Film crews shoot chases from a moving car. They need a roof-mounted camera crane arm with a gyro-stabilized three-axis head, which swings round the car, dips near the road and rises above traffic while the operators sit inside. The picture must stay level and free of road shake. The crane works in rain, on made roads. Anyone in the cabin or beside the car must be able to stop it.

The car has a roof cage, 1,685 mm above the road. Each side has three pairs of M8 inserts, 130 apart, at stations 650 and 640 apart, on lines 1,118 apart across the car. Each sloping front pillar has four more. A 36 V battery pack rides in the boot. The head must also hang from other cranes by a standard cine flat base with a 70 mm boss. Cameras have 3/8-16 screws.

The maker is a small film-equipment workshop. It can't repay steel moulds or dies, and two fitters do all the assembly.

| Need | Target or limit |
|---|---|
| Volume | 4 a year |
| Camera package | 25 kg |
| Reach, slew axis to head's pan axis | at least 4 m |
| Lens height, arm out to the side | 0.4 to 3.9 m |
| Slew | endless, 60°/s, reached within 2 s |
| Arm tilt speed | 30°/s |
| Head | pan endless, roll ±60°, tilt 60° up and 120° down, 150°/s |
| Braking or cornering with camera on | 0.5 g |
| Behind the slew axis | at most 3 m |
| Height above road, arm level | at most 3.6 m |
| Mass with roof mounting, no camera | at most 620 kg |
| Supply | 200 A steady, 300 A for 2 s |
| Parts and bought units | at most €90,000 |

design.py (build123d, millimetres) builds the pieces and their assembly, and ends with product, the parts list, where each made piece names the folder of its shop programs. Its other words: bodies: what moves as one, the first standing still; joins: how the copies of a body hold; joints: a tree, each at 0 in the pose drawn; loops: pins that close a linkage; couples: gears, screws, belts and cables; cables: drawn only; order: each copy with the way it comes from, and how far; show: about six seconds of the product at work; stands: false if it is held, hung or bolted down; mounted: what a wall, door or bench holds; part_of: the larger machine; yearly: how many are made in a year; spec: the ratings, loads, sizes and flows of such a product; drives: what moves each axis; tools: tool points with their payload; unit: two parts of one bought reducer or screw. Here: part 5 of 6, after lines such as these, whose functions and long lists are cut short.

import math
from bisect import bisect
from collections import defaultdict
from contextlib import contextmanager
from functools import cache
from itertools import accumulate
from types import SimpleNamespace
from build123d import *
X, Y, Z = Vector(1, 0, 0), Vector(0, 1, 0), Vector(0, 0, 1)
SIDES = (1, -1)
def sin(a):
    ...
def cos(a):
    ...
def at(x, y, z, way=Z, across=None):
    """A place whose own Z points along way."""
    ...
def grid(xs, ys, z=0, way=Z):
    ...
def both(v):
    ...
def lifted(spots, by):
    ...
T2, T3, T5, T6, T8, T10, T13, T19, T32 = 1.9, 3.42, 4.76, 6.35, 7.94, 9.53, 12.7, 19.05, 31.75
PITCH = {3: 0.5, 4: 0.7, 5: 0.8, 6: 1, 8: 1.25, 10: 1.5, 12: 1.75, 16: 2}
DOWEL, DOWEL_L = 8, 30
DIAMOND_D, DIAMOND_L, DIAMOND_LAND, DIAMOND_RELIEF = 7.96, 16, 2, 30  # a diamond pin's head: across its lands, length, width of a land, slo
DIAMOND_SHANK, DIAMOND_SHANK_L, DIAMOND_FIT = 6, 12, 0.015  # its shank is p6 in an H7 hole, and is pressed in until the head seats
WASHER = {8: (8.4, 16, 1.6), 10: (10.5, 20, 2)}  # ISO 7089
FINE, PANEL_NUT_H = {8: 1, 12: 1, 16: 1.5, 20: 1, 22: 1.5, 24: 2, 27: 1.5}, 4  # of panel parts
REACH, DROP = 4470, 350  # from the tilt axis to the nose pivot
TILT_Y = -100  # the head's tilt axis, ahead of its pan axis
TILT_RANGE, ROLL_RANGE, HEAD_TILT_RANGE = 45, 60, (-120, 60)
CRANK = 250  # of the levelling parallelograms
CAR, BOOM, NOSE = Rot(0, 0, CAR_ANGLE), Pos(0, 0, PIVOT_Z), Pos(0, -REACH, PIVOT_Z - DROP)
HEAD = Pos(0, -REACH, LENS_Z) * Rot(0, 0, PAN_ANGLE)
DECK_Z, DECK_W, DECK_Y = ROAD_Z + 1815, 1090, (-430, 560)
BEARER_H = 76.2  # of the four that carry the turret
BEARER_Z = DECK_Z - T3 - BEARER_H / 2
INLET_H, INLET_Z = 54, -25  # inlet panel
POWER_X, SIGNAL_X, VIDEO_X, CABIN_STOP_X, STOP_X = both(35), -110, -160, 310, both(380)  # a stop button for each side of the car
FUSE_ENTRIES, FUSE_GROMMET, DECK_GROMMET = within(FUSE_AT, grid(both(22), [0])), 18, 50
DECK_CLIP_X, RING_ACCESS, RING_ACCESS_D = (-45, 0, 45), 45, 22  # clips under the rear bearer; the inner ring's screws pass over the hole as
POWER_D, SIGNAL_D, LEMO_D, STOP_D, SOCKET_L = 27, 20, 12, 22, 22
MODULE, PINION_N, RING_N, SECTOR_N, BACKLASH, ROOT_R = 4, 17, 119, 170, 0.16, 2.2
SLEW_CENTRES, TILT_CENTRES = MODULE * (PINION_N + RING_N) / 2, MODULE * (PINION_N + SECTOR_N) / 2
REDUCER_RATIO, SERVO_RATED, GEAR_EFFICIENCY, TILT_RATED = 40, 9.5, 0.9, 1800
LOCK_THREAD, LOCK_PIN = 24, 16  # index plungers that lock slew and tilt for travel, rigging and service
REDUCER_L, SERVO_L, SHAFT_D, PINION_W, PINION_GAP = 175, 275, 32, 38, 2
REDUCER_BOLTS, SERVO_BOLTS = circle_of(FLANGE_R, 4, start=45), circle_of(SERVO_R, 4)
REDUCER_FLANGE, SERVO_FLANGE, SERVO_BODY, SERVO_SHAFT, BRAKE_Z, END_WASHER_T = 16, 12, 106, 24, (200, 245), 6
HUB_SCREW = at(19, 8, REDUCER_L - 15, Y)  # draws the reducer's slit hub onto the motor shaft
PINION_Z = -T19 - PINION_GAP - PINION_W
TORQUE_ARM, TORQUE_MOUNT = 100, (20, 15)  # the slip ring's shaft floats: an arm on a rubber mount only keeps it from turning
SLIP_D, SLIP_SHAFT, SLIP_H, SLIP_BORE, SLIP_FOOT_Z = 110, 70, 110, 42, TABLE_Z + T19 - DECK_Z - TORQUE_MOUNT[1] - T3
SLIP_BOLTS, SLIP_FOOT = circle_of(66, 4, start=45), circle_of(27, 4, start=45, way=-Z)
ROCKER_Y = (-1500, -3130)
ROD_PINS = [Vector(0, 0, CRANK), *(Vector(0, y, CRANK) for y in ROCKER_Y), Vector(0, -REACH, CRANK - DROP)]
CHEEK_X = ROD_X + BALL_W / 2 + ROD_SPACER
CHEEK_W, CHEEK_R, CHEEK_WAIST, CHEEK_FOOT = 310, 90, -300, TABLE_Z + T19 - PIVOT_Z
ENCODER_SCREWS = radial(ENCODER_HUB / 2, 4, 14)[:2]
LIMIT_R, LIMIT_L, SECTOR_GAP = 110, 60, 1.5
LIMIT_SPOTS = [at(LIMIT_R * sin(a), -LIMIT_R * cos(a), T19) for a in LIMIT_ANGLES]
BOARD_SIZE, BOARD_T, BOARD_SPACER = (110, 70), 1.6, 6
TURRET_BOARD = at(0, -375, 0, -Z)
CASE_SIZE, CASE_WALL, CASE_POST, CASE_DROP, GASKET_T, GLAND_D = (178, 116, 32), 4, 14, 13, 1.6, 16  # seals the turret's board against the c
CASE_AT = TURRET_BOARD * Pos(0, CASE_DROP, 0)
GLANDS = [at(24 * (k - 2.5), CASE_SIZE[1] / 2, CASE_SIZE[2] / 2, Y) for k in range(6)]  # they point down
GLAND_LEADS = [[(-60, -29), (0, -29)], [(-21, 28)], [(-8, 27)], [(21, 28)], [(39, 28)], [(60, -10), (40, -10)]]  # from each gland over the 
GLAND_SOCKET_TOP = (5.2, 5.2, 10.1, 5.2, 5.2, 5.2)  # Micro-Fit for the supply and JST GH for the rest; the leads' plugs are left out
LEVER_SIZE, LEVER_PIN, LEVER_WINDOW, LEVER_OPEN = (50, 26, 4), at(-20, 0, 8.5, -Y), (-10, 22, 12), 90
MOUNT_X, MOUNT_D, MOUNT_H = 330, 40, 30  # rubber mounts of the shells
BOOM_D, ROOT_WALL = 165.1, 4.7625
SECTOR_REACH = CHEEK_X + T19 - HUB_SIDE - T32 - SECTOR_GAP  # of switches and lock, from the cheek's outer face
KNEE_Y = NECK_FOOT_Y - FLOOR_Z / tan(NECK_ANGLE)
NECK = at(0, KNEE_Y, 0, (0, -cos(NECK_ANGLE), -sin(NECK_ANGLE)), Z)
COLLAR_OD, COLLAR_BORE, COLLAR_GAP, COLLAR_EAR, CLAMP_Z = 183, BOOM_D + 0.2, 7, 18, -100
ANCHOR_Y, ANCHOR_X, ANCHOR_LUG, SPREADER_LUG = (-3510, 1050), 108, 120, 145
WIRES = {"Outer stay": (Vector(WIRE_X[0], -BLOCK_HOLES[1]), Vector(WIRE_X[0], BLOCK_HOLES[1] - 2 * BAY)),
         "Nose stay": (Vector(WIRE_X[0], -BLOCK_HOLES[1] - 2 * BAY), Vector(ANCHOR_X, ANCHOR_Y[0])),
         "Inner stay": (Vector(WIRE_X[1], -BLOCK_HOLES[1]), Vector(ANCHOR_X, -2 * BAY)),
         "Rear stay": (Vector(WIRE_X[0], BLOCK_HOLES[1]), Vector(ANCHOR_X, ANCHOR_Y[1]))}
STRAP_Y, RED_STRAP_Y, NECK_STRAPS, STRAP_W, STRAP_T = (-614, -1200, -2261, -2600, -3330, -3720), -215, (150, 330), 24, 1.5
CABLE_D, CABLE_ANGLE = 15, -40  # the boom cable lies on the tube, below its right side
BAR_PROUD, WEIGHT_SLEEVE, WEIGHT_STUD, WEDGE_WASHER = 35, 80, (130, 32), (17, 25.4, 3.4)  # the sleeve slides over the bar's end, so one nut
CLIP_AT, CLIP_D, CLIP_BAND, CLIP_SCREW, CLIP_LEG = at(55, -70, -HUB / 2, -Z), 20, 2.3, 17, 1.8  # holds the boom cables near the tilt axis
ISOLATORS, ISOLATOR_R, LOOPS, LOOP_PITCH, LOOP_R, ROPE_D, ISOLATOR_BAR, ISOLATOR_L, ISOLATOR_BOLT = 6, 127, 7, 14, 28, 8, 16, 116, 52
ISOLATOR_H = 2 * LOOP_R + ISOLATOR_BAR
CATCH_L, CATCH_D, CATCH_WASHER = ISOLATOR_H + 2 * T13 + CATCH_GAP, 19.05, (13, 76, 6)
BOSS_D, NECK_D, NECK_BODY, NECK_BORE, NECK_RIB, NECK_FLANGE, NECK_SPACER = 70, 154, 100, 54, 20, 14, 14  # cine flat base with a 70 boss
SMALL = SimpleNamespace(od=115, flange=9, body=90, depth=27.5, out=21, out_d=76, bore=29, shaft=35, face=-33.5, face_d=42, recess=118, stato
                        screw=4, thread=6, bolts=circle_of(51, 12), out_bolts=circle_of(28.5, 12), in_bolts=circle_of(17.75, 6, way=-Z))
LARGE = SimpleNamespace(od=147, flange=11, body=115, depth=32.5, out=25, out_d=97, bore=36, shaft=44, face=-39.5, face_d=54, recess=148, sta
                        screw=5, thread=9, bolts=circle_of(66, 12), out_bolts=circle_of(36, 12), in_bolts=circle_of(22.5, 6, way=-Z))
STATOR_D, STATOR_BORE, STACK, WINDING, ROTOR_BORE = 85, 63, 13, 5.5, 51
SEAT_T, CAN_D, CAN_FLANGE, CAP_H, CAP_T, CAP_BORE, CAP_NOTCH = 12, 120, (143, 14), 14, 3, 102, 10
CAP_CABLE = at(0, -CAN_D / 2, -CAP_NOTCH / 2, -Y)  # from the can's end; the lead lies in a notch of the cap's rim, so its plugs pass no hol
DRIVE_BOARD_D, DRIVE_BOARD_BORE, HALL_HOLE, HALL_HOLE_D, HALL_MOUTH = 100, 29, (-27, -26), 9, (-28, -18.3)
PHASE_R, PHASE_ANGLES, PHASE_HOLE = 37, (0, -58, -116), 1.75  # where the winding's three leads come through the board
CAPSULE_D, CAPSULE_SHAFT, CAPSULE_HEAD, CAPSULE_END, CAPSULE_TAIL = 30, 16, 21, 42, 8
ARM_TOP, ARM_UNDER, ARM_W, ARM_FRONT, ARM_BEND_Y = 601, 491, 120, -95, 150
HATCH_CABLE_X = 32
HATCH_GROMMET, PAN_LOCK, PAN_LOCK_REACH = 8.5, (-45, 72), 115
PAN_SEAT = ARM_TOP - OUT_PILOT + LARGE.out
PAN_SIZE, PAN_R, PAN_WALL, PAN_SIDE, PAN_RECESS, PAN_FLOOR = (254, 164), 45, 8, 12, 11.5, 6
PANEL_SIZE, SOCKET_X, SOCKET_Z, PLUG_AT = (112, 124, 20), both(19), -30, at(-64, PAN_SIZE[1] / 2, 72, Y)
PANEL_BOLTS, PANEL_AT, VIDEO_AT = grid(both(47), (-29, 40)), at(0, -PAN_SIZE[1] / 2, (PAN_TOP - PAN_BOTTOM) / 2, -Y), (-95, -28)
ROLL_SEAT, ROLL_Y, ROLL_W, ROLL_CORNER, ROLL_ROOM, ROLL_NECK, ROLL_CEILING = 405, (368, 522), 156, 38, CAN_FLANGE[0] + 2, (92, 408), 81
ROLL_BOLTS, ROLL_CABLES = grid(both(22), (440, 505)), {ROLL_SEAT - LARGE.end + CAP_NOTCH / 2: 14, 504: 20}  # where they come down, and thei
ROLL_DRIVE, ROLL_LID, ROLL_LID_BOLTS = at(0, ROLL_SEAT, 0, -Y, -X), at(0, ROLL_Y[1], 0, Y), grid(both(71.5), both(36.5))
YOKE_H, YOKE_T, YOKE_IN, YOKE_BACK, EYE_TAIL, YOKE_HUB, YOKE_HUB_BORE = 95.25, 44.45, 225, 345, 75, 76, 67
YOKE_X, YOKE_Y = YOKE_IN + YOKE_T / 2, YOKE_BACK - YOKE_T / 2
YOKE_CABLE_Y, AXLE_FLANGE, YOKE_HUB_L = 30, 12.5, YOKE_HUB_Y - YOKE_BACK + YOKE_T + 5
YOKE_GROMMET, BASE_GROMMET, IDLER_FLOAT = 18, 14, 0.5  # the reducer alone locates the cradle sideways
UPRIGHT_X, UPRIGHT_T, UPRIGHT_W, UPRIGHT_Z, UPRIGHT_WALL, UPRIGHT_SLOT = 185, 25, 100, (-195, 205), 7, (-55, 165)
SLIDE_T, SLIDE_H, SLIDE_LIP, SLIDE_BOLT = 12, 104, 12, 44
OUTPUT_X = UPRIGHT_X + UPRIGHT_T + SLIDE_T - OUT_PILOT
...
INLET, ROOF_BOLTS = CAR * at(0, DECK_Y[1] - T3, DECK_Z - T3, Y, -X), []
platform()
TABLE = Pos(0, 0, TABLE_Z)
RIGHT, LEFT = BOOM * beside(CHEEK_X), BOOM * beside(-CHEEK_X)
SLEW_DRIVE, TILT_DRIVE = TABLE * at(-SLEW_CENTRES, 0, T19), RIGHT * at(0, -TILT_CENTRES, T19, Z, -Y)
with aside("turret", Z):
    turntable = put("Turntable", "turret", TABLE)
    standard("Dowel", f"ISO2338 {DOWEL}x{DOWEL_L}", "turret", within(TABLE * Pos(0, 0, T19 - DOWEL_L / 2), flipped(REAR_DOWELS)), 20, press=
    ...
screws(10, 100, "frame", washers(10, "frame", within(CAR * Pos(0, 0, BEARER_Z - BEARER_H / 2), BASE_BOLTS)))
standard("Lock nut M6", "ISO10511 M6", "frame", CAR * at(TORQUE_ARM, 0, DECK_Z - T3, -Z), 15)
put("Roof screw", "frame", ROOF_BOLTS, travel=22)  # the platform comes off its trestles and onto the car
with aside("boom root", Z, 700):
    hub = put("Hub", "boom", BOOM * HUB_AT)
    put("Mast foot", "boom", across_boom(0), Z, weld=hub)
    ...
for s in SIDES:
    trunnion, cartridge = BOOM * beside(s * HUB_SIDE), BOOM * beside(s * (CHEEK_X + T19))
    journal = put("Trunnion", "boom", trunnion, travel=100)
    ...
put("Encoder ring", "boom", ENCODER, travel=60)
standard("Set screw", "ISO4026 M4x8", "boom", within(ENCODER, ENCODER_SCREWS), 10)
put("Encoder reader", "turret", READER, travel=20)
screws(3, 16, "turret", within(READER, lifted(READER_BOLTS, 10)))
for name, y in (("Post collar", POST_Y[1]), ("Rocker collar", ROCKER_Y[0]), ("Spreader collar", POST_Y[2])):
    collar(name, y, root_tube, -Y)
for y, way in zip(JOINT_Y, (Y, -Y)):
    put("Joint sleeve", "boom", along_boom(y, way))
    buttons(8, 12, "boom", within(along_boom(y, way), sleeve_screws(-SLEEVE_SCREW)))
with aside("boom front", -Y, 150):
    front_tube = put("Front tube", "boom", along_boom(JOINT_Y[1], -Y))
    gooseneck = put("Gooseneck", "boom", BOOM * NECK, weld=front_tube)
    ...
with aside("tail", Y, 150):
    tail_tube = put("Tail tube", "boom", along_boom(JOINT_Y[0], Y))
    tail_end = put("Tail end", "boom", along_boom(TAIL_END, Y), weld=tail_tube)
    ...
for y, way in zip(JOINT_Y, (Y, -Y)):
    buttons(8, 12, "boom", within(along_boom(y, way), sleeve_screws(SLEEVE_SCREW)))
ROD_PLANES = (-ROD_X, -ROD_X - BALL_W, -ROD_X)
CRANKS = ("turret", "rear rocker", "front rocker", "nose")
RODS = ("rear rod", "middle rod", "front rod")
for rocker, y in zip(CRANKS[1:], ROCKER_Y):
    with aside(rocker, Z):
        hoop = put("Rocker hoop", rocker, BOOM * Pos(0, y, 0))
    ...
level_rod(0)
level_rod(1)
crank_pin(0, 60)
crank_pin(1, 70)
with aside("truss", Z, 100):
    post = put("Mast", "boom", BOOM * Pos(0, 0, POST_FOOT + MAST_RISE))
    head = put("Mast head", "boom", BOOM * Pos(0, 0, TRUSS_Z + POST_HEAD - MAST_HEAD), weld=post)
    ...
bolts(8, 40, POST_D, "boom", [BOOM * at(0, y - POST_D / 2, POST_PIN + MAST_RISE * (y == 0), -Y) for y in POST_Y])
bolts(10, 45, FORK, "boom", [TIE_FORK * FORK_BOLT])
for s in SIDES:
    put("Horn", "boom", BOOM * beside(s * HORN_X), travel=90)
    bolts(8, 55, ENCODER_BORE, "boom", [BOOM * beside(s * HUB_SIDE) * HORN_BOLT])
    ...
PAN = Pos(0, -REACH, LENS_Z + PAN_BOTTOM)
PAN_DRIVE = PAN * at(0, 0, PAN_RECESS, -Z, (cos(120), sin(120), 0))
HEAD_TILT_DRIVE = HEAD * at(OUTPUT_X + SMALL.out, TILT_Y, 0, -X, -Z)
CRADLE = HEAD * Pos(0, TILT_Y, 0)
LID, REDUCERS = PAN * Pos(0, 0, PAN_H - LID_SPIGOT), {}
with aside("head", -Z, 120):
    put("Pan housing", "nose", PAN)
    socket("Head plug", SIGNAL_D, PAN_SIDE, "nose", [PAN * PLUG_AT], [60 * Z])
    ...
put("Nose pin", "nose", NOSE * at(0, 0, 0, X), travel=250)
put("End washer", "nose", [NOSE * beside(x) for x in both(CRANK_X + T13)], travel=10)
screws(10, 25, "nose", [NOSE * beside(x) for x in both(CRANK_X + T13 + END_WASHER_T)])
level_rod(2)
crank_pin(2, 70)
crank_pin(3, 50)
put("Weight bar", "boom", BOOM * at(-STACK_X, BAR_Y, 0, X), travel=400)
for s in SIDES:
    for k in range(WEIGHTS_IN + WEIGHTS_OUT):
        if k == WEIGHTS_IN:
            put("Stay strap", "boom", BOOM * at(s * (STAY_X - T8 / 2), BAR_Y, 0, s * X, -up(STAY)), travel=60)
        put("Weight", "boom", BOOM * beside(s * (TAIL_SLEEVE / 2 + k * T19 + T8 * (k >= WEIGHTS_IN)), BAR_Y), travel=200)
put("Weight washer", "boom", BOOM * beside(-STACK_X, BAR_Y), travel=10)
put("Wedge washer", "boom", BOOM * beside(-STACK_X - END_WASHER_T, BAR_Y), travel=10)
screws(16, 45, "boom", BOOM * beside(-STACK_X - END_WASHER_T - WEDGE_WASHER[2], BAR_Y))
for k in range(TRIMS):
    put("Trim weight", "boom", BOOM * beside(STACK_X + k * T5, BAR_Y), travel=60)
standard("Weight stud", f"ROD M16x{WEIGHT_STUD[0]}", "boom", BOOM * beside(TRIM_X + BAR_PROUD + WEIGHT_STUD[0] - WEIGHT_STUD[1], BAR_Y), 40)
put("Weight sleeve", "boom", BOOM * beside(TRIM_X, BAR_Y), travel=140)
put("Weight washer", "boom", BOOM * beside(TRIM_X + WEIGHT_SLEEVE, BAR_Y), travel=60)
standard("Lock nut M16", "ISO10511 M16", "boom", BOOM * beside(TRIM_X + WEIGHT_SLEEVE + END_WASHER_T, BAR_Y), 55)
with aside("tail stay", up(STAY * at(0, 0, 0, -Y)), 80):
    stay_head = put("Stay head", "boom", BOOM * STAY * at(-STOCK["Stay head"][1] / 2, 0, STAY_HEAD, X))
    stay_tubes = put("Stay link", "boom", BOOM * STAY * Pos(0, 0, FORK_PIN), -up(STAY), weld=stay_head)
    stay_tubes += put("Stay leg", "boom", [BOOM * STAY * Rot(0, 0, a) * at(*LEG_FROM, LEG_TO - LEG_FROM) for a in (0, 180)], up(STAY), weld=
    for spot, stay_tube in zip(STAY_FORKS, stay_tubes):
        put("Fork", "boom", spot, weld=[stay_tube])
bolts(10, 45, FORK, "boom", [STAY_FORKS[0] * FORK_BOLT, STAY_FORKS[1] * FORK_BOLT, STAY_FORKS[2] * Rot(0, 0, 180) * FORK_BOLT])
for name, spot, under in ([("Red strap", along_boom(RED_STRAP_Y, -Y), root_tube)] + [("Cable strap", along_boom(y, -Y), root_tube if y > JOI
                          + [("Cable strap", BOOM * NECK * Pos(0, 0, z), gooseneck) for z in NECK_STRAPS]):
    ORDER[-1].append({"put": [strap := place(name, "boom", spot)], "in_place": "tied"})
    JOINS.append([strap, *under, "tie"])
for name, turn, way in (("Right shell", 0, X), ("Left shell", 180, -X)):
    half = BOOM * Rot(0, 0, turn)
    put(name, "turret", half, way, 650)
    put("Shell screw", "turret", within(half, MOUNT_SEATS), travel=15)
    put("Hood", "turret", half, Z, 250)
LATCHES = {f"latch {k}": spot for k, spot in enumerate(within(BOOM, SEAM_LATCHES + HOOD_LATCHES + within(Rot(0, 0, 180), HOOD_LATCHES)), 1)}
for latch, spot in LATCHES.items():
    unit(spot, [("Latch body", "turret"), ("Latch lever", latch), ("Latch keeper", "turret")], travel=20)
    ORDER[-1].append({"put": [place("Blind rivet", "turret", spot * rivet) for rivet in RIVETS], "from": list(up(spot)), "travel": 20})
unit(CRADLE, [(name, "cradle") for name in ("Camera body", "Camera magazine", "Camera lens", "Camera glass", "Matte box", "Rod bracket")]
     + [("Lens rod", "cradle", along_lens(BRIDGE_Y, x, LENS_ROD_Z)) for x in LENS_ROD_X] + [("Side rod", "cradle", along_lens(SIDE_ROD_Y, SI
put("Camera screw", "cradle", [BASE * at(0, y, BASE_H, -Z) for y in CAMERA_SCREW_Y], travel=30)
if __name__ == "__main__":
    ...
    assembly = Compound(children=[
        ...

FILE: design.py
        *copies("Pan lid", make_pan_lid()),  # Pan lid
        *copies("Neck", make_neck()),  # Neck
        *copies("Neck spacer", make_ring(8.4, 16, NECK_SPACER)),  # Neck spacer
        *copies("Mount plate", make_mount_plate()),  # Mount plate
        *copies("Lock screw", make_lock_screw()),  # Lock screw
        *copies("Isolator plate", make_isolator_plate()),  # Isolator plate
        *copies("Mount ring", make_mount_ring()),  # Mount ring
        *copies("Rope isolator", make_rope_isolator()),  # Rope isolator
        *copies("Catch sleeve", make_member("Catch sleeve")),  # Catch sleeve
        *copies("Catch washer", make_ring(*CATCH_WASHER)),  # Catch washer
        *copies("Nose base", make_nose_base()),  # Nose base
        *copies("Tall nose plate", make_nose_plate(CRANK)),  # Tall nose plate
        *copies("Short nose plate", make_nose_plate(0)),  # Short nose plate
        *copies("Spigot screw", make_button_screw(6, 30)),  # Spigot screw
        *copies("Nose pin", make_nose_pin()),  # Nose pin
        *copies("Front level rod", make_member("Front level rod")),  # Front level rod
        *copies("Weight bar", make_tapped_bar("Weight bar", 16, 42)),  # Weight bar
        *copies("Weight", make_weight()),  # Weight
        *copies("Trim weight", make_weight(T5)),  # Trim weight
        *copies("Weight sleeve", make_member("Weight sleeve")),  # Weight sleeve
        *copies("Weight stud", make_pin(16, WEIGHT_STUD[0], -WEIGHT_STUD[0])),  # Weight stud
        *copies("Stay strap", make_stay_strap()),  # Stay strap
        *copies("Weight washer", make_end_washer(70, 16)),  # Weight washer
        *copies("Wedge washer", make_ring(*WEDGE_WASHER)),  # Wedge washer
        *copies("Stay head", make_member("Stay head")),  # Stay head
        *copies("Stay link", make_member("Stay link")),  # Stay link
        *copies("Stay leg", make_member("Stay leg")),  # Stay leg
        *copies("Red strap", make_red_strap()),  # Red strap
        *copies("Cable strap", make_cable_strap()),  # Cable strap
        *copies("Shell screw", make_button_screw(8, 10)),  # Shell screw
        *copies("Hood", make_hood()),  # Hood
        *copies("Left shell", make_shell()),  # Left shell
        *copies("Latch body", make_latch_body()),  # Latch body
        *copies("Latch lever", make_latch_lever()),  # Latch lever
        *copies("Latch keeper", make_latch_keeper()),  # Latch keeper
        *copies("Blind rivet", make_rivet()),  # Blind rivet
        *copies("Camera body", make_camera_body()),  # Camera body
        *copies("Camera magazine", make_camera_magazine()),  # Camera magazine
        *copies("Camera lens", make_camera_lens()),  # Camera lens
        *copies("Camera glass", make_camera_glass()),  # Camera glass
        *copies("Matte box", make_matte_box()),  # Matte box
        *copies("Rod bracket", make_rod_bracket()),  # Rod bracket
        *copies("Lens rod", make_lens_rod(19, BRIDGE_Y - GATE_Y - GATE_L)),  # Lens rod
        *copies("Side rod", make_lens_rod(15, SIDE_ROD_Y - GATE_Y - 10)),  # Side rod
        *copies("Camera screw", make_camera_screw()),  # Camera screw
        *copies("Button screw M3x6", make_button_screw(3, 6)),  # Button screw M3x6
        *copies("Button screw M4x12", make_button_screw(4, 12)),  # Button screw M4x12
        *copies("Button screw M6x10", make_button_screw(6, 10)),  # Button screw M6x10
        *copies("Button screw M6x25", make_button_screw(6, 25)),  # Button screw M6x25
        *copies("Button screw M8x12", make_button_screw(8, 12)),  # Button screw M8x12
        *copies("Button screw M8x20", make_button_screw(8, 20)),  # Button screw M8x20
        *copies("Button screw M10x45", make_button_screw(10, 45)),  # Button screw M10x45
        *copies("Cap screw M3x8", make_cap_screw(3, 8)),  # Cap screw M3x8
        *copies("Cap screw M3x12", make_cap_screw(3, 12)),  # Cap screw M3x12
        *copies("Cap screw M3x16", make_cap_screw(3, 16)),  # Cap screw M3x16
        *copies("Cap screw M3x20", make_cap_screw(3, 20)),  # Cap screw M3x20
        *copies("Cap screw M4x8", make_cap_screw(4, 8)),  # Cap screw M4x8
        *copies("Cap screw M4x10", make_cap_screw(4, 10)),  # Cap screw M4x10
        *copies("Cap screw M4x12", make_cap_screw(4, 12)),  # Cap screw M4x12
        *copies("Cap screw M4x25", make_cap_screw(4, 25)),  # Cap screw M4x25
        *copies("Cap screw M4x30", make_cap_screw(4, 30)),  # Cap screw M4x30
        *copies("Cap screw M4x45", make_cap_screw(4, 45)),  # Cap screw M4x45
        *copies("Cap screw M5x12", make_cap_screw(5, 12)),  # Cap screw M5x12
        *copies("Cap screw M5x14", make_cap_screw(5, 14)),  # Cap screw M5x14
        *copies("Cap screw M5x16", make_cap_screw(5, 16)),  # Cap screw M5x16
        *copies("Cap screw M5x35", make_cap_screw(5, 35)),  # Cap screw M5x35
        *copies("Cap screw M6x16", make_cap_screw(6, 16)),  # Cap screw M6x16
        *copies("Cap screw M6x20", make_cap_screw(6, 20)),  # Cap screw M6x20
        *copies("Cap screw M6x25", make_cap_screw(6, 25)),  # Cap screw M6x25
        *copies("Cap screw M6x30", make_cap_screw(6, 30)),  # Cap screw M6x30
        *copies("Cap screw M8x20", make_cap_screw(8, 20)),  # Cap screw M8x20
        *copies("Cap screw M8x25", make_cap_screw(8, 25)),  # Cap screw M8x25
        *copies("Cap screw M8x30", make_cap_screw(8, 30)),  # Cap screw M8x30
        *copies("Cap screw M8x40", make_cap_screw(8, 40)),  # Cap screw M8x40
        *copies("Cap screw M8x55", make_cap_screw(8, 55)),  # Cap screw M8x55
        *copies("Cap screw M8x65", make_cap_screw(8, 65)),  # Cap screw M8x65
        *copies("Cap screw M10x25", make_cap_screw(10, 25)),  # Cap screw M10x25
        *copies("Cap screw M10x30", make_cap_screw(10, 30)),  # Cap screw M10x30
        *copies("Cap screw M10x35", make_cap_screw(10, 35)),  # Cap screw M10x35
        *copies("Cap screw M10x40", make_cap_screw(10, 40)),  # Cap screw M10x40
        *copies("Cap screw M10x45", make_cap_screw(10, 45)),  # Cap screw M10x45
        *copies("Cap screw M10x70", make_cap_screw(10, 70)),  # Cap screw M10x70
        *copies("Cap screw M10x100", make_cap_screw(10, 100)),  # Cap screw M10x100
        *copies("Cap screw M12x50", make_cap_screw(12, 50)),  # Cap screw M12x50
        *copies("Cap screw M12x60", make_cap_screw(12, 60)),  # Cap screw M12x60
        *copies("Cap screw M12x70", make_cap_screw(12, 70)),  # Cap screw M12x70
        *copies("Cap screw M12x150", make_cap_screw(12, 150)),  # Cap screw M12x150
        *copies("Cap screw M16x45", make_cap_screw(16, 45)),  # Cap screw M16x45
        *copies("Lock nut M4", make_lock_nut(4)),  # Lock nut M4
        *copies("Lock nut M6", make_lock_nut(6)),  # Lock nut M6
        *copies("Lock nut M8", make_lock_nut(8)),  # Lock nut M8
        *copies("Lock nut M10", make_lock_nut(10)),  # Lock nut M10
        *copies("Lock nut M12", make_lock_nut(12)),  # Lock nut M12
        *copies("Lock nut M16", make_lock_nut(16)),  # Lock nut M16
        *copies("Washer M8", make_ring(*WASHER[8])),  # Washer M8
        *copies("Washer M10", make_ring(*WASHER[10])),  # Washer M10
        *copies("Dowel", make_pin(DOWEL, DOWEL_L)),  # Dowel
        *copies("Diamond pin", make_diamond_pin()),  # Diamond pin
        *copies("Jam nut", make_thin_nut(12, 18, 6)),  # Jam nut
        *copies("Set screw", make_pin(4, 8, -8)),  # Set screw
        *copies("Spreader stud", make_pin(10, 40, -40)),  # Spreader stud
    ])

# ================================================================ product
BLACK, ANODISED, OLIVE, STEEL = "#2a2c2f paint", "black anodised", "#6d6d62 anodised", "blackened steel"
ALUMINIUM, SHEET, STRONG = "aluminium 6061-T6", "aluminium 5052-H32", "aluminium 7075-T6"
MADE = [
    (ALUMINIUM, BLACK, "Side rail, Cross rail, Front rail, Deck side, Front beam, Long beam, Short beam, Crush sleeve, Hub, Hub end, Mast foot, Root tube, Front tube, Gooseneck, Knee fin, Neck floor, Neck face, Pivot bar, "
                       "Tail tube, Tail end, Tail lug, Tail sleeve, Fin rib, Mast, Mast head, Mast lug, Tall post, Short post, Top chord, Sloping chord, Long diagonal, Short diagonal, Front tie, Fork, Stay link, "
                       "Stay head, Stay leg, Yoke back, Yoke arm, Yoke hub, Motor eye, Idler eye"),
    (SHEET, BLACK, "Deck, Inlet panel, Right front foot, Left front foot, Rear foot, Fin, Arm side, Arm cheek, Arm back, Arm belly, Arm front, Arm top, Arm floor, Arm foot, Arm hatch, Roll lid, Box lid, Case lid"),
    (ALUMINIUM, ANODISED, "Base ring, Turntable, Web, Controller case, Cartridge, Joint sleeve, Post collar, Rocker collar, Spreader collar, Anchor collar, Spreader, Wire block, Nose base, Mount ring, Neck, "
                          "Pan housing, Pan lid, Socket panel, Roll housing, Motor can, Motor cap, Rotor hub, Idler cap, Slide, Upright, Cradle base, Camera plate, Connector box, Cable liner, "
                          "Long cable liner, Large motor can, Large rotor hub, Roll flange"),
    (STRONG, ANODISED, "Left cheek, Right cheek, Stop bar, Horn, Stay strap, Tall nose plate, Short nose plate"),
    (ALUMINIUM, OLIVE, "Isolator plate, Mount plate"),
    (SHEET, "aluminium", "Base cover, Yoke plate, Panel plate"),
    ("stainless steel 304", "stainless steel", "Nose pin, Catch sleeve, Catch washer, Idler axle, Torque arm, Weight sleeve"),
    ("alloy steel 42CrMo4", STEEL, "Trunnion, Sector"),
    ("case-hardening steel 16MnCr5", STEEL, "Pinion"),
    ("steel C45", "zinc steel", "End washer, Axle washer, Weight washer, Weight bar"),
    ("structural steel S355", BLACK, "Rear level rod, Middle level rod, Front level rod, Rod insert, Rocker crank, Rocker hoop, Rocker eye"),
    ("mild steel S235", BLACK, "Weight, Trim weight"),
    ("rubber EPDM", "black rubber", "Case gasket"),
    ("ABS", "#383b41 paint", "Right shell, Left shell"),
    ("ASA", "#383b41 paint", "Hood"),
    ("FR4", "green", "Controller board, Drive board"),  # with an acrylic coating of at most 0.1 mm, sockets masked
]


def male(d, pitch, start, end):
    return [{"male": True, "d": d, "pitch": pitch, "from": [0, 0, start], "to": [0, 0, end]}]


def tapped(spots, d, depth, pitch=None):
    return [{"male": False, "d": d, "pitch": pitch or PITCH[d], "from": list(s.position), "to": list((s * Pos(0, 0, -depth)).position)} for s in spots]


def bought(what, material, finish, grams, threads=None, **words):
    return {"bought": what, "material": material, "finish": finish, "grams": grams, **({"threads": threads} if threads else {}), **words}


def panel_thread(d, length=SOCKET_L):
    return male(d, FINE[d], -length, 0)


REDUCER = "planetary reducer 142, two stages, 40 to 1, 600 N m rated, 1100 N m peak, taper roller output bearings for 20 kN radial, splined shaft ISO 14 8 x 32 x 38, clamping hub"
SERVO = "brushless servo motor 36 V 3000 W, 9.5 N m at 3000 rpm and 95 A, 14 N m peak at 140 A, with 24 V spring brake of 12 N m and encoder"
SLEWING_RING, SLIP_RING = "four-point slewing ring 400, sealed, external gear 119 teeth module 4", "slip ring 2 x 300 A, 18 signal ways and video, with absolute encoder"
WAVE = "hollow-shaft strain wave reducer, size 25, ratio 50, 39 N m rated, 98 N m peak, crossed roller output bearing for 258 N m"
LARGE_WAVE = "hollow-shaft strain wave reducer, size 32, ratio 50, 76 N m rated, 216 N m peak, crossed roller output bearing for 580 N m"
TORQUE_MOTOR = "frameless brushless motor 36 V, stator 85 by 13, 1.4 N m at 6 A, 2.8 N m peak at 12 A, with Hall sensors"
CAPSULE, TILT_BEARING = "capsule slip ring 30, 4 x 25 A, 12 signal ways and video", "double-row angular contact ball bearing 3210-2RS, 50 x 90 x 30.2"
ROD_END, RING_ENCODER = "rod end M12, male, right-hand, bore 12, 19 kN", "absolute magnetic ring encoder 81.5 on 40, 18 bit, 5 V"
STOP, LATCH, CAMERA = "mushroom emergency stop for a 22 mm hole, latching, two NC contacts", "draw latch 82 with stainless lever and rubber keeper", "35 mm cine camera kit with zoom lens and matte box"
BOUGHT = {
    "Rail plug": bought("square tube plug 38.1", "LDPE", "black plastic", 9),
    "Front rail plug": bought("round tube plug 41.3", "LDPE", "black plastic", 9),
    "Power socket": bought("single-pole power panel socket 300 A", "brass in PA6", "black plastic", 110, panel_thread(POWER_D)),
    "Signal socket": bought("circular panel socket, 19 ways, keyed", "brass", "nickel", 40, panel_thread(SIGNAL_D)),
    "Video socket": bought("BNC bulkhead socket 75 ohm", "brass", "nickel", 14, panel_thread(LEMO_D)),
    "Stop socket": bought("push-pull panel socket, 4 ways, keyed, for the two channels of the cabin's stop button", "brass", "yellow paint", 14, panel_thread(LEMO_D)),
    "Cable gland": bought("cable gland M16 x 1.5, IP68, for 4.5 to 10", "PA6", "black plastic", 8, panel_thread(GLAND_D, 12)),
    "Head plug": bought("circular panel socket with its plug, 2 x 45 A and 12 ways, keyed", "aluminium", "black plastic", 75, panel_thread(SIGNAL_D)),
    "Camera plug": bought("push-pull panel socket with its plug, keyed", "brass", "chrome", 32, panel_thread(LEMO_D)),
    "Flap socket": bought("push-pull panel socket with rain flap, keyed", "PA6", "black plastic", 25, panel_thread(LEMO_D, 14)),
    "Trim knob": bought("panel potentiometer 10k with knob", "PA6", "#1668d8 plastic", 30, panel_thread(LEMO_D)),
    "Stop button": bought(STOP, "PA6", "red plastic", 28, panel_thread(STOP_D, 13)),
    "Stop contacts": bought(STOP, "PA6", "grey plastic", 28),
    **{f"Panel nut M{d}": bought(f"panel nut M{d} x {FINE[d]}", "brass", "nickel", round(d * d / 45), tapped([at(0, 0, PANEL_NUT_H)], d, PANEL_NUT_H, FINE[d])) for d in (LEMO_D, GLAND_D, SIGNAL_D, STOP_D, POWER_D)},
    "Roof screw": {"bought": "ISO7380 M8x20", "hosted": True},
    "Shell screw": {"bought": "ISO7380 M8x10", "finish": STEEL},
    "Spigot screw": {"bought": "ISO7380 M6x30", "finish": "stainless steel"},
    "Stop screw": {"bought": "ISO7380 M4x6", "finish": "stainless steel"},
    "Saddle screw": {"bought": "ISO7380 M3x6", "finish": "stainless steel"},
    "Slewing ring outer": bought(SLEWING_RING, "alloy steel 42CrMo4", STEEL, 13200),
    "Slewing ring inner": bought(SLEWING_RING, "alloy steel 42CrMo4", STEEL, 9200),
    "Slip ring housing": bought(SLIP_RING, "aluminium", "grey paint", 1700),
    "Slip ring shaft": bought(SLIP_RING, "copper rings on a steel shaft", "steel", 2100, tapped(lifted(SLIP_FOOT, SLIP_FOOT_Z), 6, 15)),
    "Reducer housing": bought(REDUCER, "alloy steel", "grey paint", 10200, tapped(lifted(SERVO_BOLTS, REDUCER_L), 8, 22)),
    "Reducer output": bought(REDUCER, "alloy steel", "bright steel", 3700, tapped([at(0, 0, PINION_Z + 2, -Z)], 10, 22)),
    "Reducer input": bought(REDUCER, "alloy steel", "bright steel", 600, tapped(lifted([HUB_SCREW], -9), 6, 15)),
    "Servo case": bought(SERVO, "aluminium round a wound stator", "black paint", 7200),
    "Servo brake": bought(SERVO, "steel", "black paint", 1200),
    "Servo encoder": bought(SERVO, "aluminium", "red paint", 300),
    "Servo rotor": bought(SERVO, "steel with neodymium magnets", "steel", 2800),
    "Servo drive": bought("servo drive 24 to 60 V, 100 A, 150 A peak, IP65, CAN, brake output and two-channel safe torque off", "aluminium", "#27553a paint", 1300),
    "Contactor": bought("DC contactor 300 A, coil 24 V 8 W", "PA6", "black plastic", 560),
    "Safety relay": bought("two-channel safety relay 24 V 3 W, IP67, six force-guided 6 A contacts and a monitor contact", "PA6", "yellow plastic", 260),
    "Converter": bought("DC converter 36 V to 24 V 5 A", "aluminium", "aluminium", 260),
    "Head converter": bought("DC converter 36 V to 24 V 8 A", "aluminium", "aluminium", 140),
    "Fuse": bought("bolt-down fuse 200 A 58 V, slow, in a sealed holder with rear entries", "PA6", "black plastic", 150),
    "Branch box": bought("terminal box with blade fuses of 7.5 A and 40 A, 58 V, and rear cable glands", "PA6", "black plastic", 140),
    "Braking resistor": bought("braking resistor 1 ohm 300 W, aluminium case", "aluminium", "aluminium", 420),
    "Boom gyro": bought("two-axis rate gyro 24 V, CAN", "aluminium", "black paint", 190),
    "Limit switch": bought("inductive proximity switch M8, 24 V, 2.5 mm", "stainless steel", "stainless steel", 22, male(8, FINE[8], -SECTOR_REACH, LIMIT_L - SECTOR_REACH)),
    **{name: bought(f"index plunger M24 x 2 with rest position, hardened pin 16, thread {reach:.0f} long", "steel", STEEL, 190, male(LOCK_THREAD, FINE[24], -reach, 0)) for name, reach in (("Tilt lock", SECTOR_REACH), ("Slew lock", T19 + 3))},
    "Torque mount": bought("rubber buffer mount 20 x 15 M6, stud 14 mm and tapped hole", "rubber", "black rubber", 14, male(6, 1, -14, 0) + tapped([at(0, 0, TORQUE_MOUNT[1])], 6, 8)),
    "Diamond pin": bought(f"diamond locating pin, hardened and ground, shank {DIAMOND_SHANK} p6 x {DIAMOND_SHANK_L}, head {DIAMOND_D} x {DIAMOND_L}", "hardened steel, 60 HRC", "ground steel", 6.8),
    "Bearing shim": bought("shim ring 82 x 90 x 0.5", "spring steel", "steel", 4),
    "Switch nut": bought(f"panel nut M8 x {FINE[8]}", "brass", "nickel", 2, tapped([at(0, 0, PANEL_NUT_H)], 8, PANEL_NUT_H, FINE[8])),
    "Buffer": bought("polyurethane buffer 40 x 50 with M8 stud", "rubber", "black rubber", 75, male(8, 1.25, -20, 0)),
    "Rubber mount": bought("rubber buffer mount 40 x 30 M8, stud 23 mm and tapped hole", "rubber", "black rubber", 87, male(8, 1.25, -23, 0) + tapped([at(0, 0, MOUNT_H)], 8, 8)),
    "Cap grommet": bought("slit cable grommet, 10 square, for a cable of 6", "rubber", "black rubber", 1),
    "Capsule grommet": bought("cable grommet, bore 20.4, for a hole of 26.4 in 3 mm", "rubber", "black rubber", 2),
    "Hatch grommet": bought("cable grommet, bore 4.5, for an 8.5 hole in 2 mm", "rubber", "black rubber", 1),
    **{name: bought(f"cable grommet, bore {hole - 4:g}, for a hole of {hole} in {wall:.0f} mm", "rubber", "black rubber", round(hole * (wall + 4) / 130)) for name, (hole, wall) in GROMMETS.items()},
    "Hub plug": bought("round tube plug 76, for a bore of 67", "LDPE", "black plastic", 22),
    "Board spacer": bought("spacer sleeve 3.2 x 6 x 6", "brass", "nickel", 1),
    "Tilt bearing outer": bought(TILT_BEARING, "bearing steel 100Cr6", "ground steel", 470),
    "Tilt bearing inner": bought(TILT_BEARING, "bearing steel 100Cr6", "ground steel", 230),
    "Shaft circlip": bought("shaft circlip DIN 471 50 x 2, groove 47 x 2.15", "spring steel", STEEL, 10),
    "Bore circlip": bought("bore circlip DIN 472 90 x 3, groove 93.5 x 3.15", "spring steel", STEEL, 33),
    "Encoder ring": bought(RING_ENCODER, "mild steel S235", "steel", 384, tapped(ENCODER_SCREWS, 4, 8)),
    "Encoder reader": bought(RING_ENCODER, "zinc", "zinc", 32),
    "Nose bush": bought("flanged polymer bush 20 x 23 x 21.5", "acetal (POM)", "grey plastic", 4),
    "Rocker bush": bought("flanged steel-backed PTFE bush 12 x 14 x 6, 140 MPa", "steel", "grey steel", 3),
    "Shoulder screw": bought("shoulder screw ISO 7379 12 x 16, M10", "alloy steel", STEEL, 40, male(10, 1.5, -16, 0)),
    "Rod end": bought(ROD_END, "zinc steel", "zinc steel", 59, male(12, 1.75, -54, -21)),
    "Rod end ball": bought(ROD_END, "bearing steel", "chrome", 26),
    "Rod spacer": bought("hardened conical misalignment spacer 12.2 x 25 x 5.5", "steel", "#b5222c paint", 12),
    **{name: bought(f"stay of 5 mm 1 x 19 stainless wire with swaged eyes and rigging screw, {(b - a).length:.0f} between eyes", "stainless steel 316", "stainless steel", round(130 + 0.122 * (b - a).length))
       for name, (a, b) in WIRES.items()},
    "Wedge washer": bought("pair of wedge-locking washers M16, 17 x 25.4 x 3.4", "zinc steel", "zinc steel", 7),
    "Cable clip": bought("cushioned loop clamp for a 20 mm bundle, one M5 screw", "zinc steel", "zinc steel", 10),
    "Cable strap": bought("hook and loop strap 24 x 700", "fabric", "black fabric", 14, flexible=True),
    "Red strap": bought("hook and loop strap 24 x 700, red", "fabric", "#c41f30 fabric", 14, flexible=True),
    "Latch body": bought(LATCH, "rubber", "black rubber", 9),
    "Latch keeper": bought(LATCH, "rubber", "black rubber", 9),
    "Latch lever": bought(LATCH, "stainless steel", "stainless steel", 24),
    "Blind rivet": bought("blind rivet 4 x 16, dome, aluminium, grip 8.5 to 12", "aluminium", "black paint", 1, set=True),
    "Wave reducer housing": bought(WAVE, "alloy steel", "grey steel", 1428),
    "Wave reducer output": bought(WAVE, "bearing steel", "bright steel", 420, tapped(lifted(SMALL.out_bolts, SMALL.out), 4, SMALL.thread)),
    "Wave reducer input": bought(WAVE, "alloy steel", "bright steel", 200, tapped(lifted(SMALL.in_bolts, -SMALL.face), 3, 4.5)),
    "Large wave reducer housing": bought(LARGE_WAVE, "alloy steel", "grey steel", 3060),
    "Large wave reducer output": bought(LARGE_WAVE, "bearing steel", "bright steel", 900, tapped(lifted(LARGE.out_bolts, LARGE.out), 5, LARGE.thread)),
    "Large wave reducer input": bought(LARGE_WAVE, "alloy steel", "bright steel", 400, tapped(lifted(LARGE.in_bolts, -LARGE.face), 4, 4.5)),
    **{name: bought(f"index plunger M8 with rest position, pin 5, reach {reach:.0f}", "stainless steel", "black plastic", round(16 + reach / 4), male(8, 1.25, -thread, 0))
       for name, thread, reach in (("Pan lock", 10, PAN_LOCK_REACH), ("Roll lock", 9, 9), ("Head tilt lock", 12, YOKE_T))},
    "Motor stator": bought(TORQUE_MOTOR, "laminated silicon steel", "steel", 164),
    "Motor winding": bought(TORQUE_MOTOR, "copper, potted", "copper", 84),
    "Motor rotor": bought(TORQUE_MOTOR, "steel ring with neodymium magnets", "nickel", 120),
    "Ring magnet": bought("multipole encoder ring magnet 46 x 54 x 4, 1 mm poles on its face", "bonded neodymium", "dark grey plastic", 15),
    "Angle magnet": bought("ring magnet 22 x 28 x 4, magnetized across", "neodymium", "nickel", 7),
    "Capsule slip ring case": bought(CAPSULE, "aluminium", "grey paint", 110, male(CAPSULE_SHAFT, FINE[16], LARGE.out, CAPSULE_END)),
    "Capsule slip ring shaft": bought(CAPSULE, "gold rings on a steel shaft", "steel", 100),
    "Capsule nut": bought(f"panel nut M16 x {FINE[16]}", "brass", "nickel", 6, tapped([at(0, 0, PANEL_NUT_H)], 16, PANEL_NUT_H, FINE[16])),
    "Stop dowel": bought(f"hardened dowel pin {TILT_STOP_D} m6 x 20, steel, ISO 8734", "hardened steel, 60 HRC", "ground steel", 7.9),
    "Idler bearing outer": {"bought": "BEARING 6805"},
    "Idler bearing inner": {"bought": "BEARING 6805"},
    "Neck spacer": bought("spacer sleeve 8.4 x 16 x 14", "stainless steel", "stainless steel", 16),
    "Lock screw": bought("tommy screw M8 x 75 with dog point", "stainless steel", "stainless steel", 55, male(8, 1.25, -19, 6)),
    "Clamp lever": bought("adjustable clamping lever 45, stud M8 x 16", "zinc", "black paint", 45, male(8, 1.25, -SLIDE_LIP, 4)),
    "Yoke plug": bought(f"ribbed blanking plug for a hole of {YOKE_GROMMET}", "LDPE", "#b9b9b4 plastic", 1),
    "Rope isolator": bought("wire rope isolator, 8 mm stainless rope, 7 loops, 120 x 72", "stainless steel rope in aluminium bars", "#8d8d86 steel", 460,
                            tapped(grid([0], both(ISOLATOR_BOLT), ISOLATOR_H) + grid([0], both(ISOLATOR_BOLT), way=-Z), 6, ISOLATOR_BAR)),
    # The two screws hold the camera on its plate; they come and go with it, and so are listed with the load
    "Camera screw": bought("camera screw 3/8-16 UNC x 1", "stainless steel", "stainless steel", 26, male(CAMERA_SCREW, CAMERA_PITCH, -25.4, 0), prop=True),
    "Camera body": bought(CAMERA, "aluminium", "#202124 paint", 8600, tapped([at(0, y, CAMERA_FLOOR, -Z) for y in CAMERA_SCREW_Y], CAMERA_SCREW, 14, CAMERA_PITCH), prop=True),
    "Camera magazine": bought(CAMERA, "aluminium", "#26272a paint", 5400, prop=True),
    "Camera lens": bought(CAMERA, "aluminium and glass", "#161618 paint", 3000, prop=True),
    "Camera glass": bought(CAMERA, "glass", "#4a1c18 paint", 230, prop=True),
    "Matte box": bought(CAMERA, "carbon fibre laminate", "#2a2d2f paint", 1500, prop=True),
    "Rod bracket": bought(CAMERA, "aluminium", "#6f7478 paint", 450, prop=True),
    "Lens rod": bought(CAMERA, "stainless steel", "stainless steel", 130, prop=True),
    "Side rod": bought(CAMERA, "stainless steel", "stainless steel", 90, prop=True),
}


def hinge(name, on, moves, spot, **words):
    return {"name": name, "type": "hinge", "on": on, "moves": moves, "at": list(spot.position), "axis": list(up(spot)), **words}


def across(point):
    return at(*BOOM.position + point, -X)


SLEW_RATIO = REDUCER_RATIO * RING_N / PINION_N
HEAD_AXES = (("pan", "nose", PAN_DRIVE), ("roll", "arm", HEAD * ROLL_DRIVE), ("head tilt", "yoke", HEAD_TILT_DRIVE))
CRANE_AXES = (("tilt", TILT_DRIVE), ("slew", SLEW_DRIVE))


def cable(d, colour, *runs, sweep=20):
    """Each run is a body, a frame and corners in that frame; the cable rounds every corner, within sweep diameters of it."""
    corners = [(body, (frame * Pos(point)).position) for body, frame, *points in runs for point in points]
    legs = [b - a for (_, a), (_, b) in zip(corners, corners[1:])]
    room = [leg.length / (1 + (0 < k < len(legs) - 1)) for k, leg in enumerate(legs)]
    through = [(*corners[0], legs[0])]
    for k, (body, corner) in enumerate(corners[1:-1]):
        reach = min(room[k], room[k + 1], sweep * d)
        through += [(body, corner - legs[k].normalized() * reach, legs[k]), (body, corner + legs[k + 1].normalized() * reach, legs[k + 1])]
    through.append((*corners[-1], legs[-1]))
    apart = through[:1] + [q for p, q in zip(through, through[1:]) if (q[1] - p[1]).length > 0.5]
    return {"d": d, "finish": f"{colour} rubber", "through": [[body, [round(v, 2) for v in point], [round(v, 4) for v in way.normalized()]] for body, point, way in apart]}


def from_inlet(d, colour, x, clip, x_in, y_in, rise=0):
    """From the back of the inlet panel, through a clip under the bearer and up into the slip ring."""
    socket_z, low = INLET_Z - T3, BEARER_Z - DECK_Z - BEARER_H / 2 - CLIP_D / 2 - CLIP_BAND + rise
    back = DECK_Y[1] - {STOP_X[0]: 47, FUSE_ENTRIES[0].position.X: -2}.get(x, SOCKET_L)
    return cable(d, colour, ("frame", CAR * Pos(0, 0, DECK_Z), (-x, back, socket_z), (-x, 420, socket_z), (clip, 310, low), (clip, 130, low), (x_in, y_in, low), (x_in, y_in, TORQUE_MOUNT[1] + T3)))


def behind_inlet(d, colour, start, end, rise=0):
    """A link between two parts of the inlet panel, each given by its place and how far it reaches in."""
    loop = max(start[1], end[1]) + 3.3 * d
    return cable(d, colour, ("frame", INLET * Pos(0, INLET_Z + rise, T3), (start[0], 0, -start[1]), (start[0], 0, -loop), (end[0], 0, -loop), (end[0], 0, -end[1])))


def in_turret(d, colour, *points):
    return cable(d, colour, ("turret", TABLE * Pos(0, 0, T19), *points))

def on_boom(d, angle):
    """Lies on the tube under each strap, and rides over the collars."""
    lying, riding = (BOOM_D + d) / 2 + 0.15, (COLLAR_OD + d) / 2 + 2
    stations = sorted([(y, lying) for y in STRAP_Y] + [(y, riding) for y in (*POST_Y[1:], *ROCKER_Y, ANCHOR_Y[0])], reverse=True)
    offsets = [(y + e, r) for k, (y, r) in enumerate(stations) for e in both(30)]
    return [("boom", BOOM, *[(r * cos(angle), y, r * sin(angle)) for y, r in offsets], (riding * cos(angle), KNEE_Y + 18, riding * sin(angle))),
            ("boom", BOOM * NECK, *[(lying * sin(angle), -lying * cos(angle), z) for z in (NECK_STRAPS[0] - 60, NECK_STRAPS[1] + 90)])]


def down_arm(x, y):
    """From the pan slip ring, through the swept arm and into the roll housing."""
    middle = (ARM_TOP + ARM_UNDER) / 2
    return ("arm", HEAD, (x, 3, PAN_SEAT - CAPSULE_END), (x, 3, middle), (x, 260, middle), (x, 440, 330), (x, y, 190), (x, y, ROLL_CEILING))


def through_yoke(z):
    """Through the roll drive's liner and the yoke's tubes, and out behind the tilt drive."""
    return ("arm", HEAD, (z, ROLL_Y[1] - 5, z)), ("yoke", HEAD, (z, YOKE_Y, z), (YOKE_X, YOKE_Y, z), (YOKE_X, YOKE_CABLE_Y, z))


def into_cap(body, spot, w, outside):
    """Through the notch of a drive's cap, to the plugs on its board."""
    return body, spot * Pos(0, 0, w.end) * CAP_CABLE, (0, 0, outside), (0, 0, -14)


def from_gland(d, colour, k, *points, onward=()):
    """From its socket on the turret's controller board, down through a gland of its case."""
    gland, board = LEFT * CASE_AT * Pos(0, 0, GASKET_T) * GLANDS[k], LEFT * TURRET_BOARD * Pos(0, 0, BOARD_SPACER + GLAND_SOCKET_TOP[k] + (d + 1) / 2)
    return cable(d, colour, ("turret", board, *reversed(GLAND_LEADS[k])), ("turret", gland, (0, 0, -34), (0, 0, -20), (0, 0, 24 + 4 * d)), ("turret", TABLE * Pos(0, 0, T19), *points), *onward)


def from_box(d, colour, z, way, *points):
    end = (BOX_SIZE[2] / 2 - UPRIGHT_X - UPRIGHT_T, way * (BOX_SIZE[0] / 2 + PLUG_L), UPRIGHT_Z[1] + z)
    return cable(d, colour, ("cradle", CRADLE, end, (end[0], end[1] + way * points[0], end[2]), *points[1:]))


BRANCH_Z, CLIP_Z = 155, CLIP_AT.position.Z - CLIP_D / 2 - CLIP_BAND
SLIP_TOP, DRIVE_Y, DRIVE_TOP, WEB_HOLE, CAP_X, PLUG_L = SLIP_H / 2, 185, 133, 173, OUTPUT_X + SMALL.out - SMALL.end + CAP_H, 40
CRADLE_BOARD_Z, CAPSULE_Z, TILT_AXIS_Z = -156, PAN_RECESS - LARGE.end + CAP_H + 5, -CHEEK_FOOT
PLUG_SIDE, PLUG_OUT, MOTOR_CABLE = 70 * cos(45), REDUCER_L + BRAKE_Z[0] - 30, 24
SLEW_PLUG_X, TILT_PLUG_X, TILT_PLUG_Z = PLUG_SIDE - SLEW_CENTRES, CHEEK_X + T19 + PLUG_OUT, TILT_AXIS_Z - TILT_CENTRES - PLUG_SIDE

# Rails
#   36 V, 200 A, 300 A for two seconds: the car's battery pack, two power sockets, the 200 A fuse beside them, slip ring and contactor, then both servo drives; 35 mm2.
#   24 V, 5 A: the turret's converter, fed ahead of the contactor by the branch box's 7.5 A fuse; for the turret's controller board, safety relay, contactor coil, brakes, switches and gyro.
#   36 V, 24 A, 42 A peak: from the contactor by the branch box's 40 A fuse, 6 mm2 along the boom to the head plug; for the three drive boards, which give their motors 6 A and 12 A peak, and the head converter.
#   24 V, 8 A: the head converter, through the pan slip ring; for the cradle's controller board and the camera.
#   The slip ring brings the return and the signal ways to the branch box. Beyond it each cable holds its own return, and its cores are drawn as one
# Drivers and inputs
#   Slew and tilt servos: the front and the rear servo drive; an orange cable of 3 x 25 mm2 and a brake pair, and a green one for the encoder.
#   Limit switches, ring encoder and braking resistor: the rear servo drive. Boom gyro and the slip ring's encoder: the turret's controller board.
#   Stop: both channels run through the cabin's button, which plugs into the stop socket, the buttons at both ends of the inlet panel and the slip ring to the safety relay; the crane is dead without the cabin's.
#   Safety relay: a yellow cable to each servo drive, with both safe torque off inputs and the brake's 24 V; one to the contactor's coil; one to the controller board, which switches that coil's return.
#   Pan, roll and head tilt motors: each has its drive board, which reads the Hall sensors, the rotor's ring magnet and the joint's angle magnet; the cradle's controller board commands them by CAN.
CABLES = [
    behind_inlet(13, "red", (POWER_X[0], SOCKET_L), (FUSE_ENTRIES[1].position.X, -2)), behind_inlet(5, "yellow", (CABIN_STOP_X, SOCKET_L), (STOP_X[0] - 6, 47)),
    behind_inlet(5, "yellow", (STOP_X[0], 47), (STOP_X[1], 47), 14),  # joins the two stop buttons, above the other cables
    from_inlet(13, "red", FUSE_ENTRIES[0].position.X, DECK_CLIP_X[0] + 2.5, -7.5, -7), from_inlet(5, "yellow", STOP_X[0], DECK_CLIP_X[0] - 7, -9, 10), from_inlet(13, "black", POWER_X[1], DECK_CLIP_X[1], 7.5, -7),
    from_inlet(8, "grey", SIGNAL_X, DECK_CLIP_X[2] - 4, 4, 10, 3), from_inlet(5, "blue", VIDEO_X, DECK_CLIP_X[2] + 4, 13, 8, 3),
    in_turret(13, "red", (55, 0, 45), (215, 0, 45), (215, -5, 70), (215, -40, 70)),
    in_turret(13, "red", (215, -110, 70), (215, -DRIVE_Y, 70), (87, -DRIVE_Y, 70)),
    in_turret(10, "red", (-12, -DRIVE_Y, DRIVE_TOP), (-12, -DRIVE_Y, WEB_HOLE + 12), (-12, DRIVE_Y, WEB_HOLE + 12), (-12, DRIVE_Y, DRIVE_TOP)),
    *(in_turret(10, "black", (0, s * 45, SLIP_TOP), (0, s * 45, WEB_HOLE - 6), (0, s * DRIVE_Y, WEB_HOLE - 6), (0, s * DRIVE_Y, DRIVE_TOP)) for s in SIDES),
    *(from_gland(5, "purple", k, (-70, s * 70, 116), (12, s * 100, WEB_HOLE + 6), (12, s * DRIVE_Y, WEB_HOLE + 6), (12, s * DRIVE_Y, DRIVE_TOP)) for k, s in zip((0, 5), SIDES)),
    in_turret(MOTOR_CABLE, "orange", (SLEW_PLUG_X, -PLUG_SIDE, PLUG_OUT), (SLEW_PLUG_X, -PLUG_SIDE, 255), (SLEW_PLUG_X, -DRIVE_Y, 100), (-87, -DRIVE_Y, 85)),
    in_turret(7, "green", (SLEW_PLUG_X, PLUG_SIDE, PLUG_OUT), (SLEW_PLUG_X, PLUG_SIDE, 250), (-178, 30, 215), (-178, -DRIVE_Y, 200), (-130, -DRIVE_Y, 122), (-87, -DRIVE_Y, 122)),
    in_turret(MOTOR_CABLE, "orange", (TILT_PLUG_X, PLUG_SIDE, TILT_PLUG_Z), (380, PLUG_SIDE, TILT_PLUG_Z), (240, DRIVE_Y, 105), (87, DRIVE_Y, 105)),
    in_turret(7, "green", (TILT_PLUG_X, -PLUG_SIDE, TILT_PLUG_Z), (370, -PLUG_SIDE, TILT_PLUG_Z), (250, -20, 155), (205, DRIVE_Y, 160), (140, DRIVE_Y, 126), (87, DRIVE_Y, 126)),
    in_turret(7, "white", (-176, 92, 135), (-176, 150, 135), (-176, DRIVE_Y + 8, 125), (-87, DRIVE_Y + 8, 110)),
    in_turret(5, "black", (54, 11, 45), (176, 11, 45), (176, 33, 68)),
    *(in_turret(5, "red", (225, y, 120), (225, y, BRANCH_Z), (196, y_in, BRANCH_Z)) for y, y_in in ((-50, -70), (-100, -110))),
    in_turret(5, "red", (176, -58, BRANCH_Z), (176, 55, BRANCH_Z), (176, 55, 116)),
    in_turret(8, "grey", (32, -32, SLIP_TOP), (32, -32, 100), (85, -101, BRANCH_Z - 7), (CHEEK_X + T19, -101, BRANCH_Z - 7)),
    from_gland(5, "red", 2, (70, 4, 100), (115, 4, 56), (176, 4, 56), (176, 4, 90), (176, 33, 90)),
    in_turret(6, "yellow", (-55, 0, 36), (-180, 0, 36), (-180, 48, 40)),
    in_turret(5, "yellow", (-172, 48, 70), (-172, -8, 70), (-172, -8, 48), (-110, -8, 48), (-70, -60, 80), (70, -60, 80), (115, -8, 54), (178, -8, 54), (178, -8, 90), (178, -40, 90)),
    from_gland(5, "yellow", 4, (-100, 6, 90), (-110, 6, 52), (-184, 6, 52), (-184, 48, 56)),
    in_turret(7, "yellow", (-180, 122, 50), (-180, DRIVE_Y, 50), (-87, DRIVE_Y, 50)),
    in_turret(7, "yellow", (-180, 48, 84), (-180, -DRIVE_Y, 84), (-130, -DRIVE_Y, 45), (-87, -DRIVE_Y, 45)),
    from_gland(8, "grey", 3, (-35, -28, 106), (-35, -28, SLIP_TOP)),
    *(in_turret(4, "black", (x, y, z), (x + 24, y, z), (x + 24 + y / 6, 105, 400), (186 + y / 6, 118, 200), (172, 180 + y / 4, 150), (130, 178, 70 + y / 4), (87, 178, 70 + y / 4))
      for spot in LIMIT_SPOTS for x, y, z in [(CHEEK_X + T19 + LIMIT_L - SECTOR_REACH, spot.position.X, TILT_AXIS_Z + spot.position.Y)]),
    in_turret(4, "black", (182, 17.5, TILT_AXIS_Z + 63), (187, 30, TILT_AXIS_Z + 66), (186, 100, TILT_AXIS_Z + 63), (168, 108, 300), (168, 112, 200), (168, 190, 170), (130, 196, 50), (87, 196, 50)),
    from_gland(5, "purple", 1, (-75, 36, 116), (-75, 0, 330), (-120, 140, TILT_AXIS_Z - 150), (-120, 180, TILT_AXIS_Z + 20), onward=[("boom", BOOM, (-120, 90, 122), (-22, 90, 122))]),
    cable(CABLE_D, "black", ("turret", BOOM, (CHEEK_X + T19, -91, CHEEK_FOOT + BRANCH_Z + 4), (52, -91, CHEEK_FOOT + BRANCH_Z + 4), (52, 80, -410), (52, 90, -230)),
          ("boom", BOOM, (52.5, 70, CLIP_Z), (52.5, -210, CLIP_Z), (72, -330, -62)), *on_boom(CABLE_D, CABLE_ANGLE),
          ("nose", NOSE, (20, 250, -10), (-80, 310, -95), (-90, 410, -235), (-55, 330, -340)), ("nose", PAN * PLUG_AT, (0, 0, 115), (0, 0, 42))),
    cable(5, "black", ("turret", BOOM, (50, 14, CHEEK_FOOT + SLIP_TOP), (50, 14, -520), (72, -60, -450), (66, 80, -410), (66, 90, -230)),
          ("boom", BOOM, (62.5, 70, CLIP_Z), (62.5, -210, CLIP_Z), (82, -330, -50)), *on_boom(5, CABLE_ANGLE + 7),
          ("nose", NOSE, (60, 235, -20), (-40, 200, -130), (-60, 190, -300), (-122, 60, -310), (-122, -20, -312)), ("nose", LID, (*VIDEO_AT, T13 + PLUG_L + 18), (*VIDEO_AT, T13 + PLUG_L))),
    cable(6, "red", ("nose", PAN * PLUG_AT, (-4, 0, -SOCKET_L), (-4, 0, -45)), ("nose", PAN, (-112, 5, 72)), into_cap("nose", PAN_DRIVE, LARGE, 48)),
    cable(7, "red", ("nose", PAN * PLUG_AT, (4, 0, -SOCKET_L), (4, 0, -40)), ("nose", PAN, (-98, 8, 56), (-98, 6, CAPSULE_Z), (-11, 3, CAPSULE_Z))),
    cable(4, "red", ("nose", PAN, (-55, 60, 68), (-20, 66, 64), (40, 66, 64), (98, 45, 64), (98, 18, 60), (98, 18, 30))),
    cable(4, "red", ("nose", PAN, (98, 0, 30), (98, 0, CAPSULE_Z), (11, 0, CAPSULE_Z)), sweep=6),
    cable(3, "blue", ("nose", LID, (*VIDEO_AT, T13 - SOCKET_L), (*VIDEO_AT, -40)), ("nose", PAN, (-70, -12, 62), (-70, -8, CAPSULE_Z), (-9, -7, CAPSULE_Z))),
    *(cable(3, "grey", ("nose", PAN, (x, -91, 27.5), (x, -84, 44), (x, -66, 47), (s * 45, -62, 56), (s * 75, -52, 56), *end)) for x, s, end in zip(SOCKET_X, SIDES, ([(98, -18, 55), (98, -18, 30)], [(-100, -34, 60), (-98, -31, 93)]))),
    cable(6, "red", down_arm(0, min(ROLL_CABLES)), into_cap("arm", HEAD * ROLL_DRIVE, LARGE, 8)),
    cable(6, "red", down_arm(5, max(ROLL_CABLES)), *through_yoke(3), ("yoke", HEAD, (CAP_X - CAP_H + CAP_NOTCH / 2, YOKE_CABLE_Y, 3)), into_cap("yoke", HEAD_TILT_DRIVE, SMALL, 10), sweep=7),
    cable(5, "grey", down_arm(-5, max(ROLL_CABLES)), *through_yoke(-3), ("yoke", HEAD, (CAP_X + 24, YOKE_CABLE_Y, -3), (CAP_X + 24, TILT_Y, 0)),
          ("cradle", CRADLE, (175, 0, 0), (BASE_CABLE_X, 0, -90), (BASE_CABLE_X, 0, -172), (128, 0, -172), (128, 0, CRADLE_BOARD_Z)), sweep=7),
    *(cable(d, "white", (on, spot, (*way[0], w.stator - STACK - WINDING), *((*place, w.end - through) for place in way)), sweep=1.5) for (_, on, spot), w in zip(HEAD_AXES, (LARGE, LARGE, SMALL))
      for d, way, through in ((4, [(PHASE_R, 0)], 0), (3, [(x, -y) for x, y in (HALL_HOLE, HALL_MOUTH)], BOARD_T + 2.2))),
    from_box(6, "white", KNOB_Z, 1, 90, (-180, 260, 110), (-165, 190, 50), (-165, 70, 110), (-BASE_CABLE_X, 0, -40), (-BASE_CABLE_X, 0, -130), (-BASE_CABLE_X, 0, -178), (48, 0, -178), (48, 0, CRADLE_BOARD_Z)),
    from_box(6, "white", LEMO_Z[0], 1, 50, (-160, 235, 170), (-140, 215, 80), (-120, 130, 90), (-110, 150, 150), (-100, 190, 110), (-50, 190, 100)),
    *(from_box(4, "black", z, -1, 42 + 8 * k, (-180, -128 - 8 * k, 200), (-176, -115 - 8 * k, 42 - 8 * k), (-85, -115 - 8 * k, 42 - 8 * k)) for k, z in enumerate(LEMO_Z)),
    cable(4, "black", ("arm", HEAD, (4, -4, PAN_SEAT - CAPSULE_END), (HATCH_CABLE_X, 0, 530), (HATCH_CABLE_X, 0, 448), (105, 0, 415), (70, 0, 368), (14, 0, 400), (14, 0, 482), (-14, 0, 482), (-14, 0, 430)),  # its slack hangs in a loop, from a rip tie that is left out
          ("cradle", CRADLE, (-55, 100, 320), (-80, 190, 280), (-85, 260, 140), (-145, 200, 130), (-184, 135, UPRIGHT_Z[1] + LEMO_Z[2]), (-184, BOX_SIZE[0] / 2 + PLUG_L, UPRIGHT_Z[1] + LEMO_Z[2]))),
]
product = {
    "name": "Roof-mounted, gyro-stabilized camera crane",
    "yearly": 4,
    "part_of": "camera car",
    "stands": False,
    "mounted": [f"Rear foot-{k + 1}" for k in range(len(SPOTS["Rear foot"]))],  # the two sloping front feet are screwed to the car's cage as well
    "pieces": {name: {"folder": name.lower().replace(" ", "_"), "material": material, "finish": finish} for material, finish, names in MADE for name in names.split(", ")}
    | BOUGHT | {name: {"bought": code} for name, code in STANDARD.items()},
    "bodies": MEMBERS,
    "joins": JOINS,  # screws in tapped holes are set with thread locker, which is not listed
    "joints": [
        hinge("slew", "frame", "turret", TABLE),
        # Between turret and boom the whole range is free; over the car and near the road the controller narrows it by the slew angle
        hinge("tilt", "turret", "boom", across(Vector()), range=[-TILT_RANGE, TILT_RANGE]),
        hinge("level", "boom", "nose", across(Vector(0, -REACH, -DROP))),
        *(hinge(rocker, "boom", rocker, across(Vector(0, y, 0))) for rocker, y in zip(CRANKS[1:], ROCKER_Y)),
        *(hinge(rod, crank, rod, across(pin + x * X)) for rod, crank, pin, x in zip(RODS, CRANKS, ROD_PINS, ROD_PLANES)),
        hinge("pan", "nose", "arm", PAN_DRIVE),
        hinge("roll", "arm", "yoke", HEAD * ROLL_DRIVE, range=[-ROLL_RANGE, ROLL_RANGE]),
        hinge("head tilt", "yoke", "cradle", HEAD_TILT_DRIVE, range=list(HEAD_TILT_RANGE)),
        *(hinge(f"{axis} {shaft}", "turret", f"{axis} {shaft}", spot) for axis, spot in CRANE_AXES for shaft in ("pinion", "rotor")),
        *(hinge(f"{axis} rotor", on, f"{axis} rotor", spot) for axis, on, spot in HEAD_AXES),
        *(hinge(latch, "turret", latch, spot * LEVER_PIN, range=[0, LEVER_OPEN], holds_by=[f"Latch lever-{k}", f"Latch keeper-{k}"]) for k, (latch, spot) in enumerate(LATCHES.items(), 1)),
    ],
    "loops": [{"between": [rod, crank], "at": list(across(pin + x * X).position), "axis": [1, 0, 0]} for rod, crank, pin, x in zip(RODS, CRANKS[1:], ROD_PINS[1:], ROD_PLANES)],
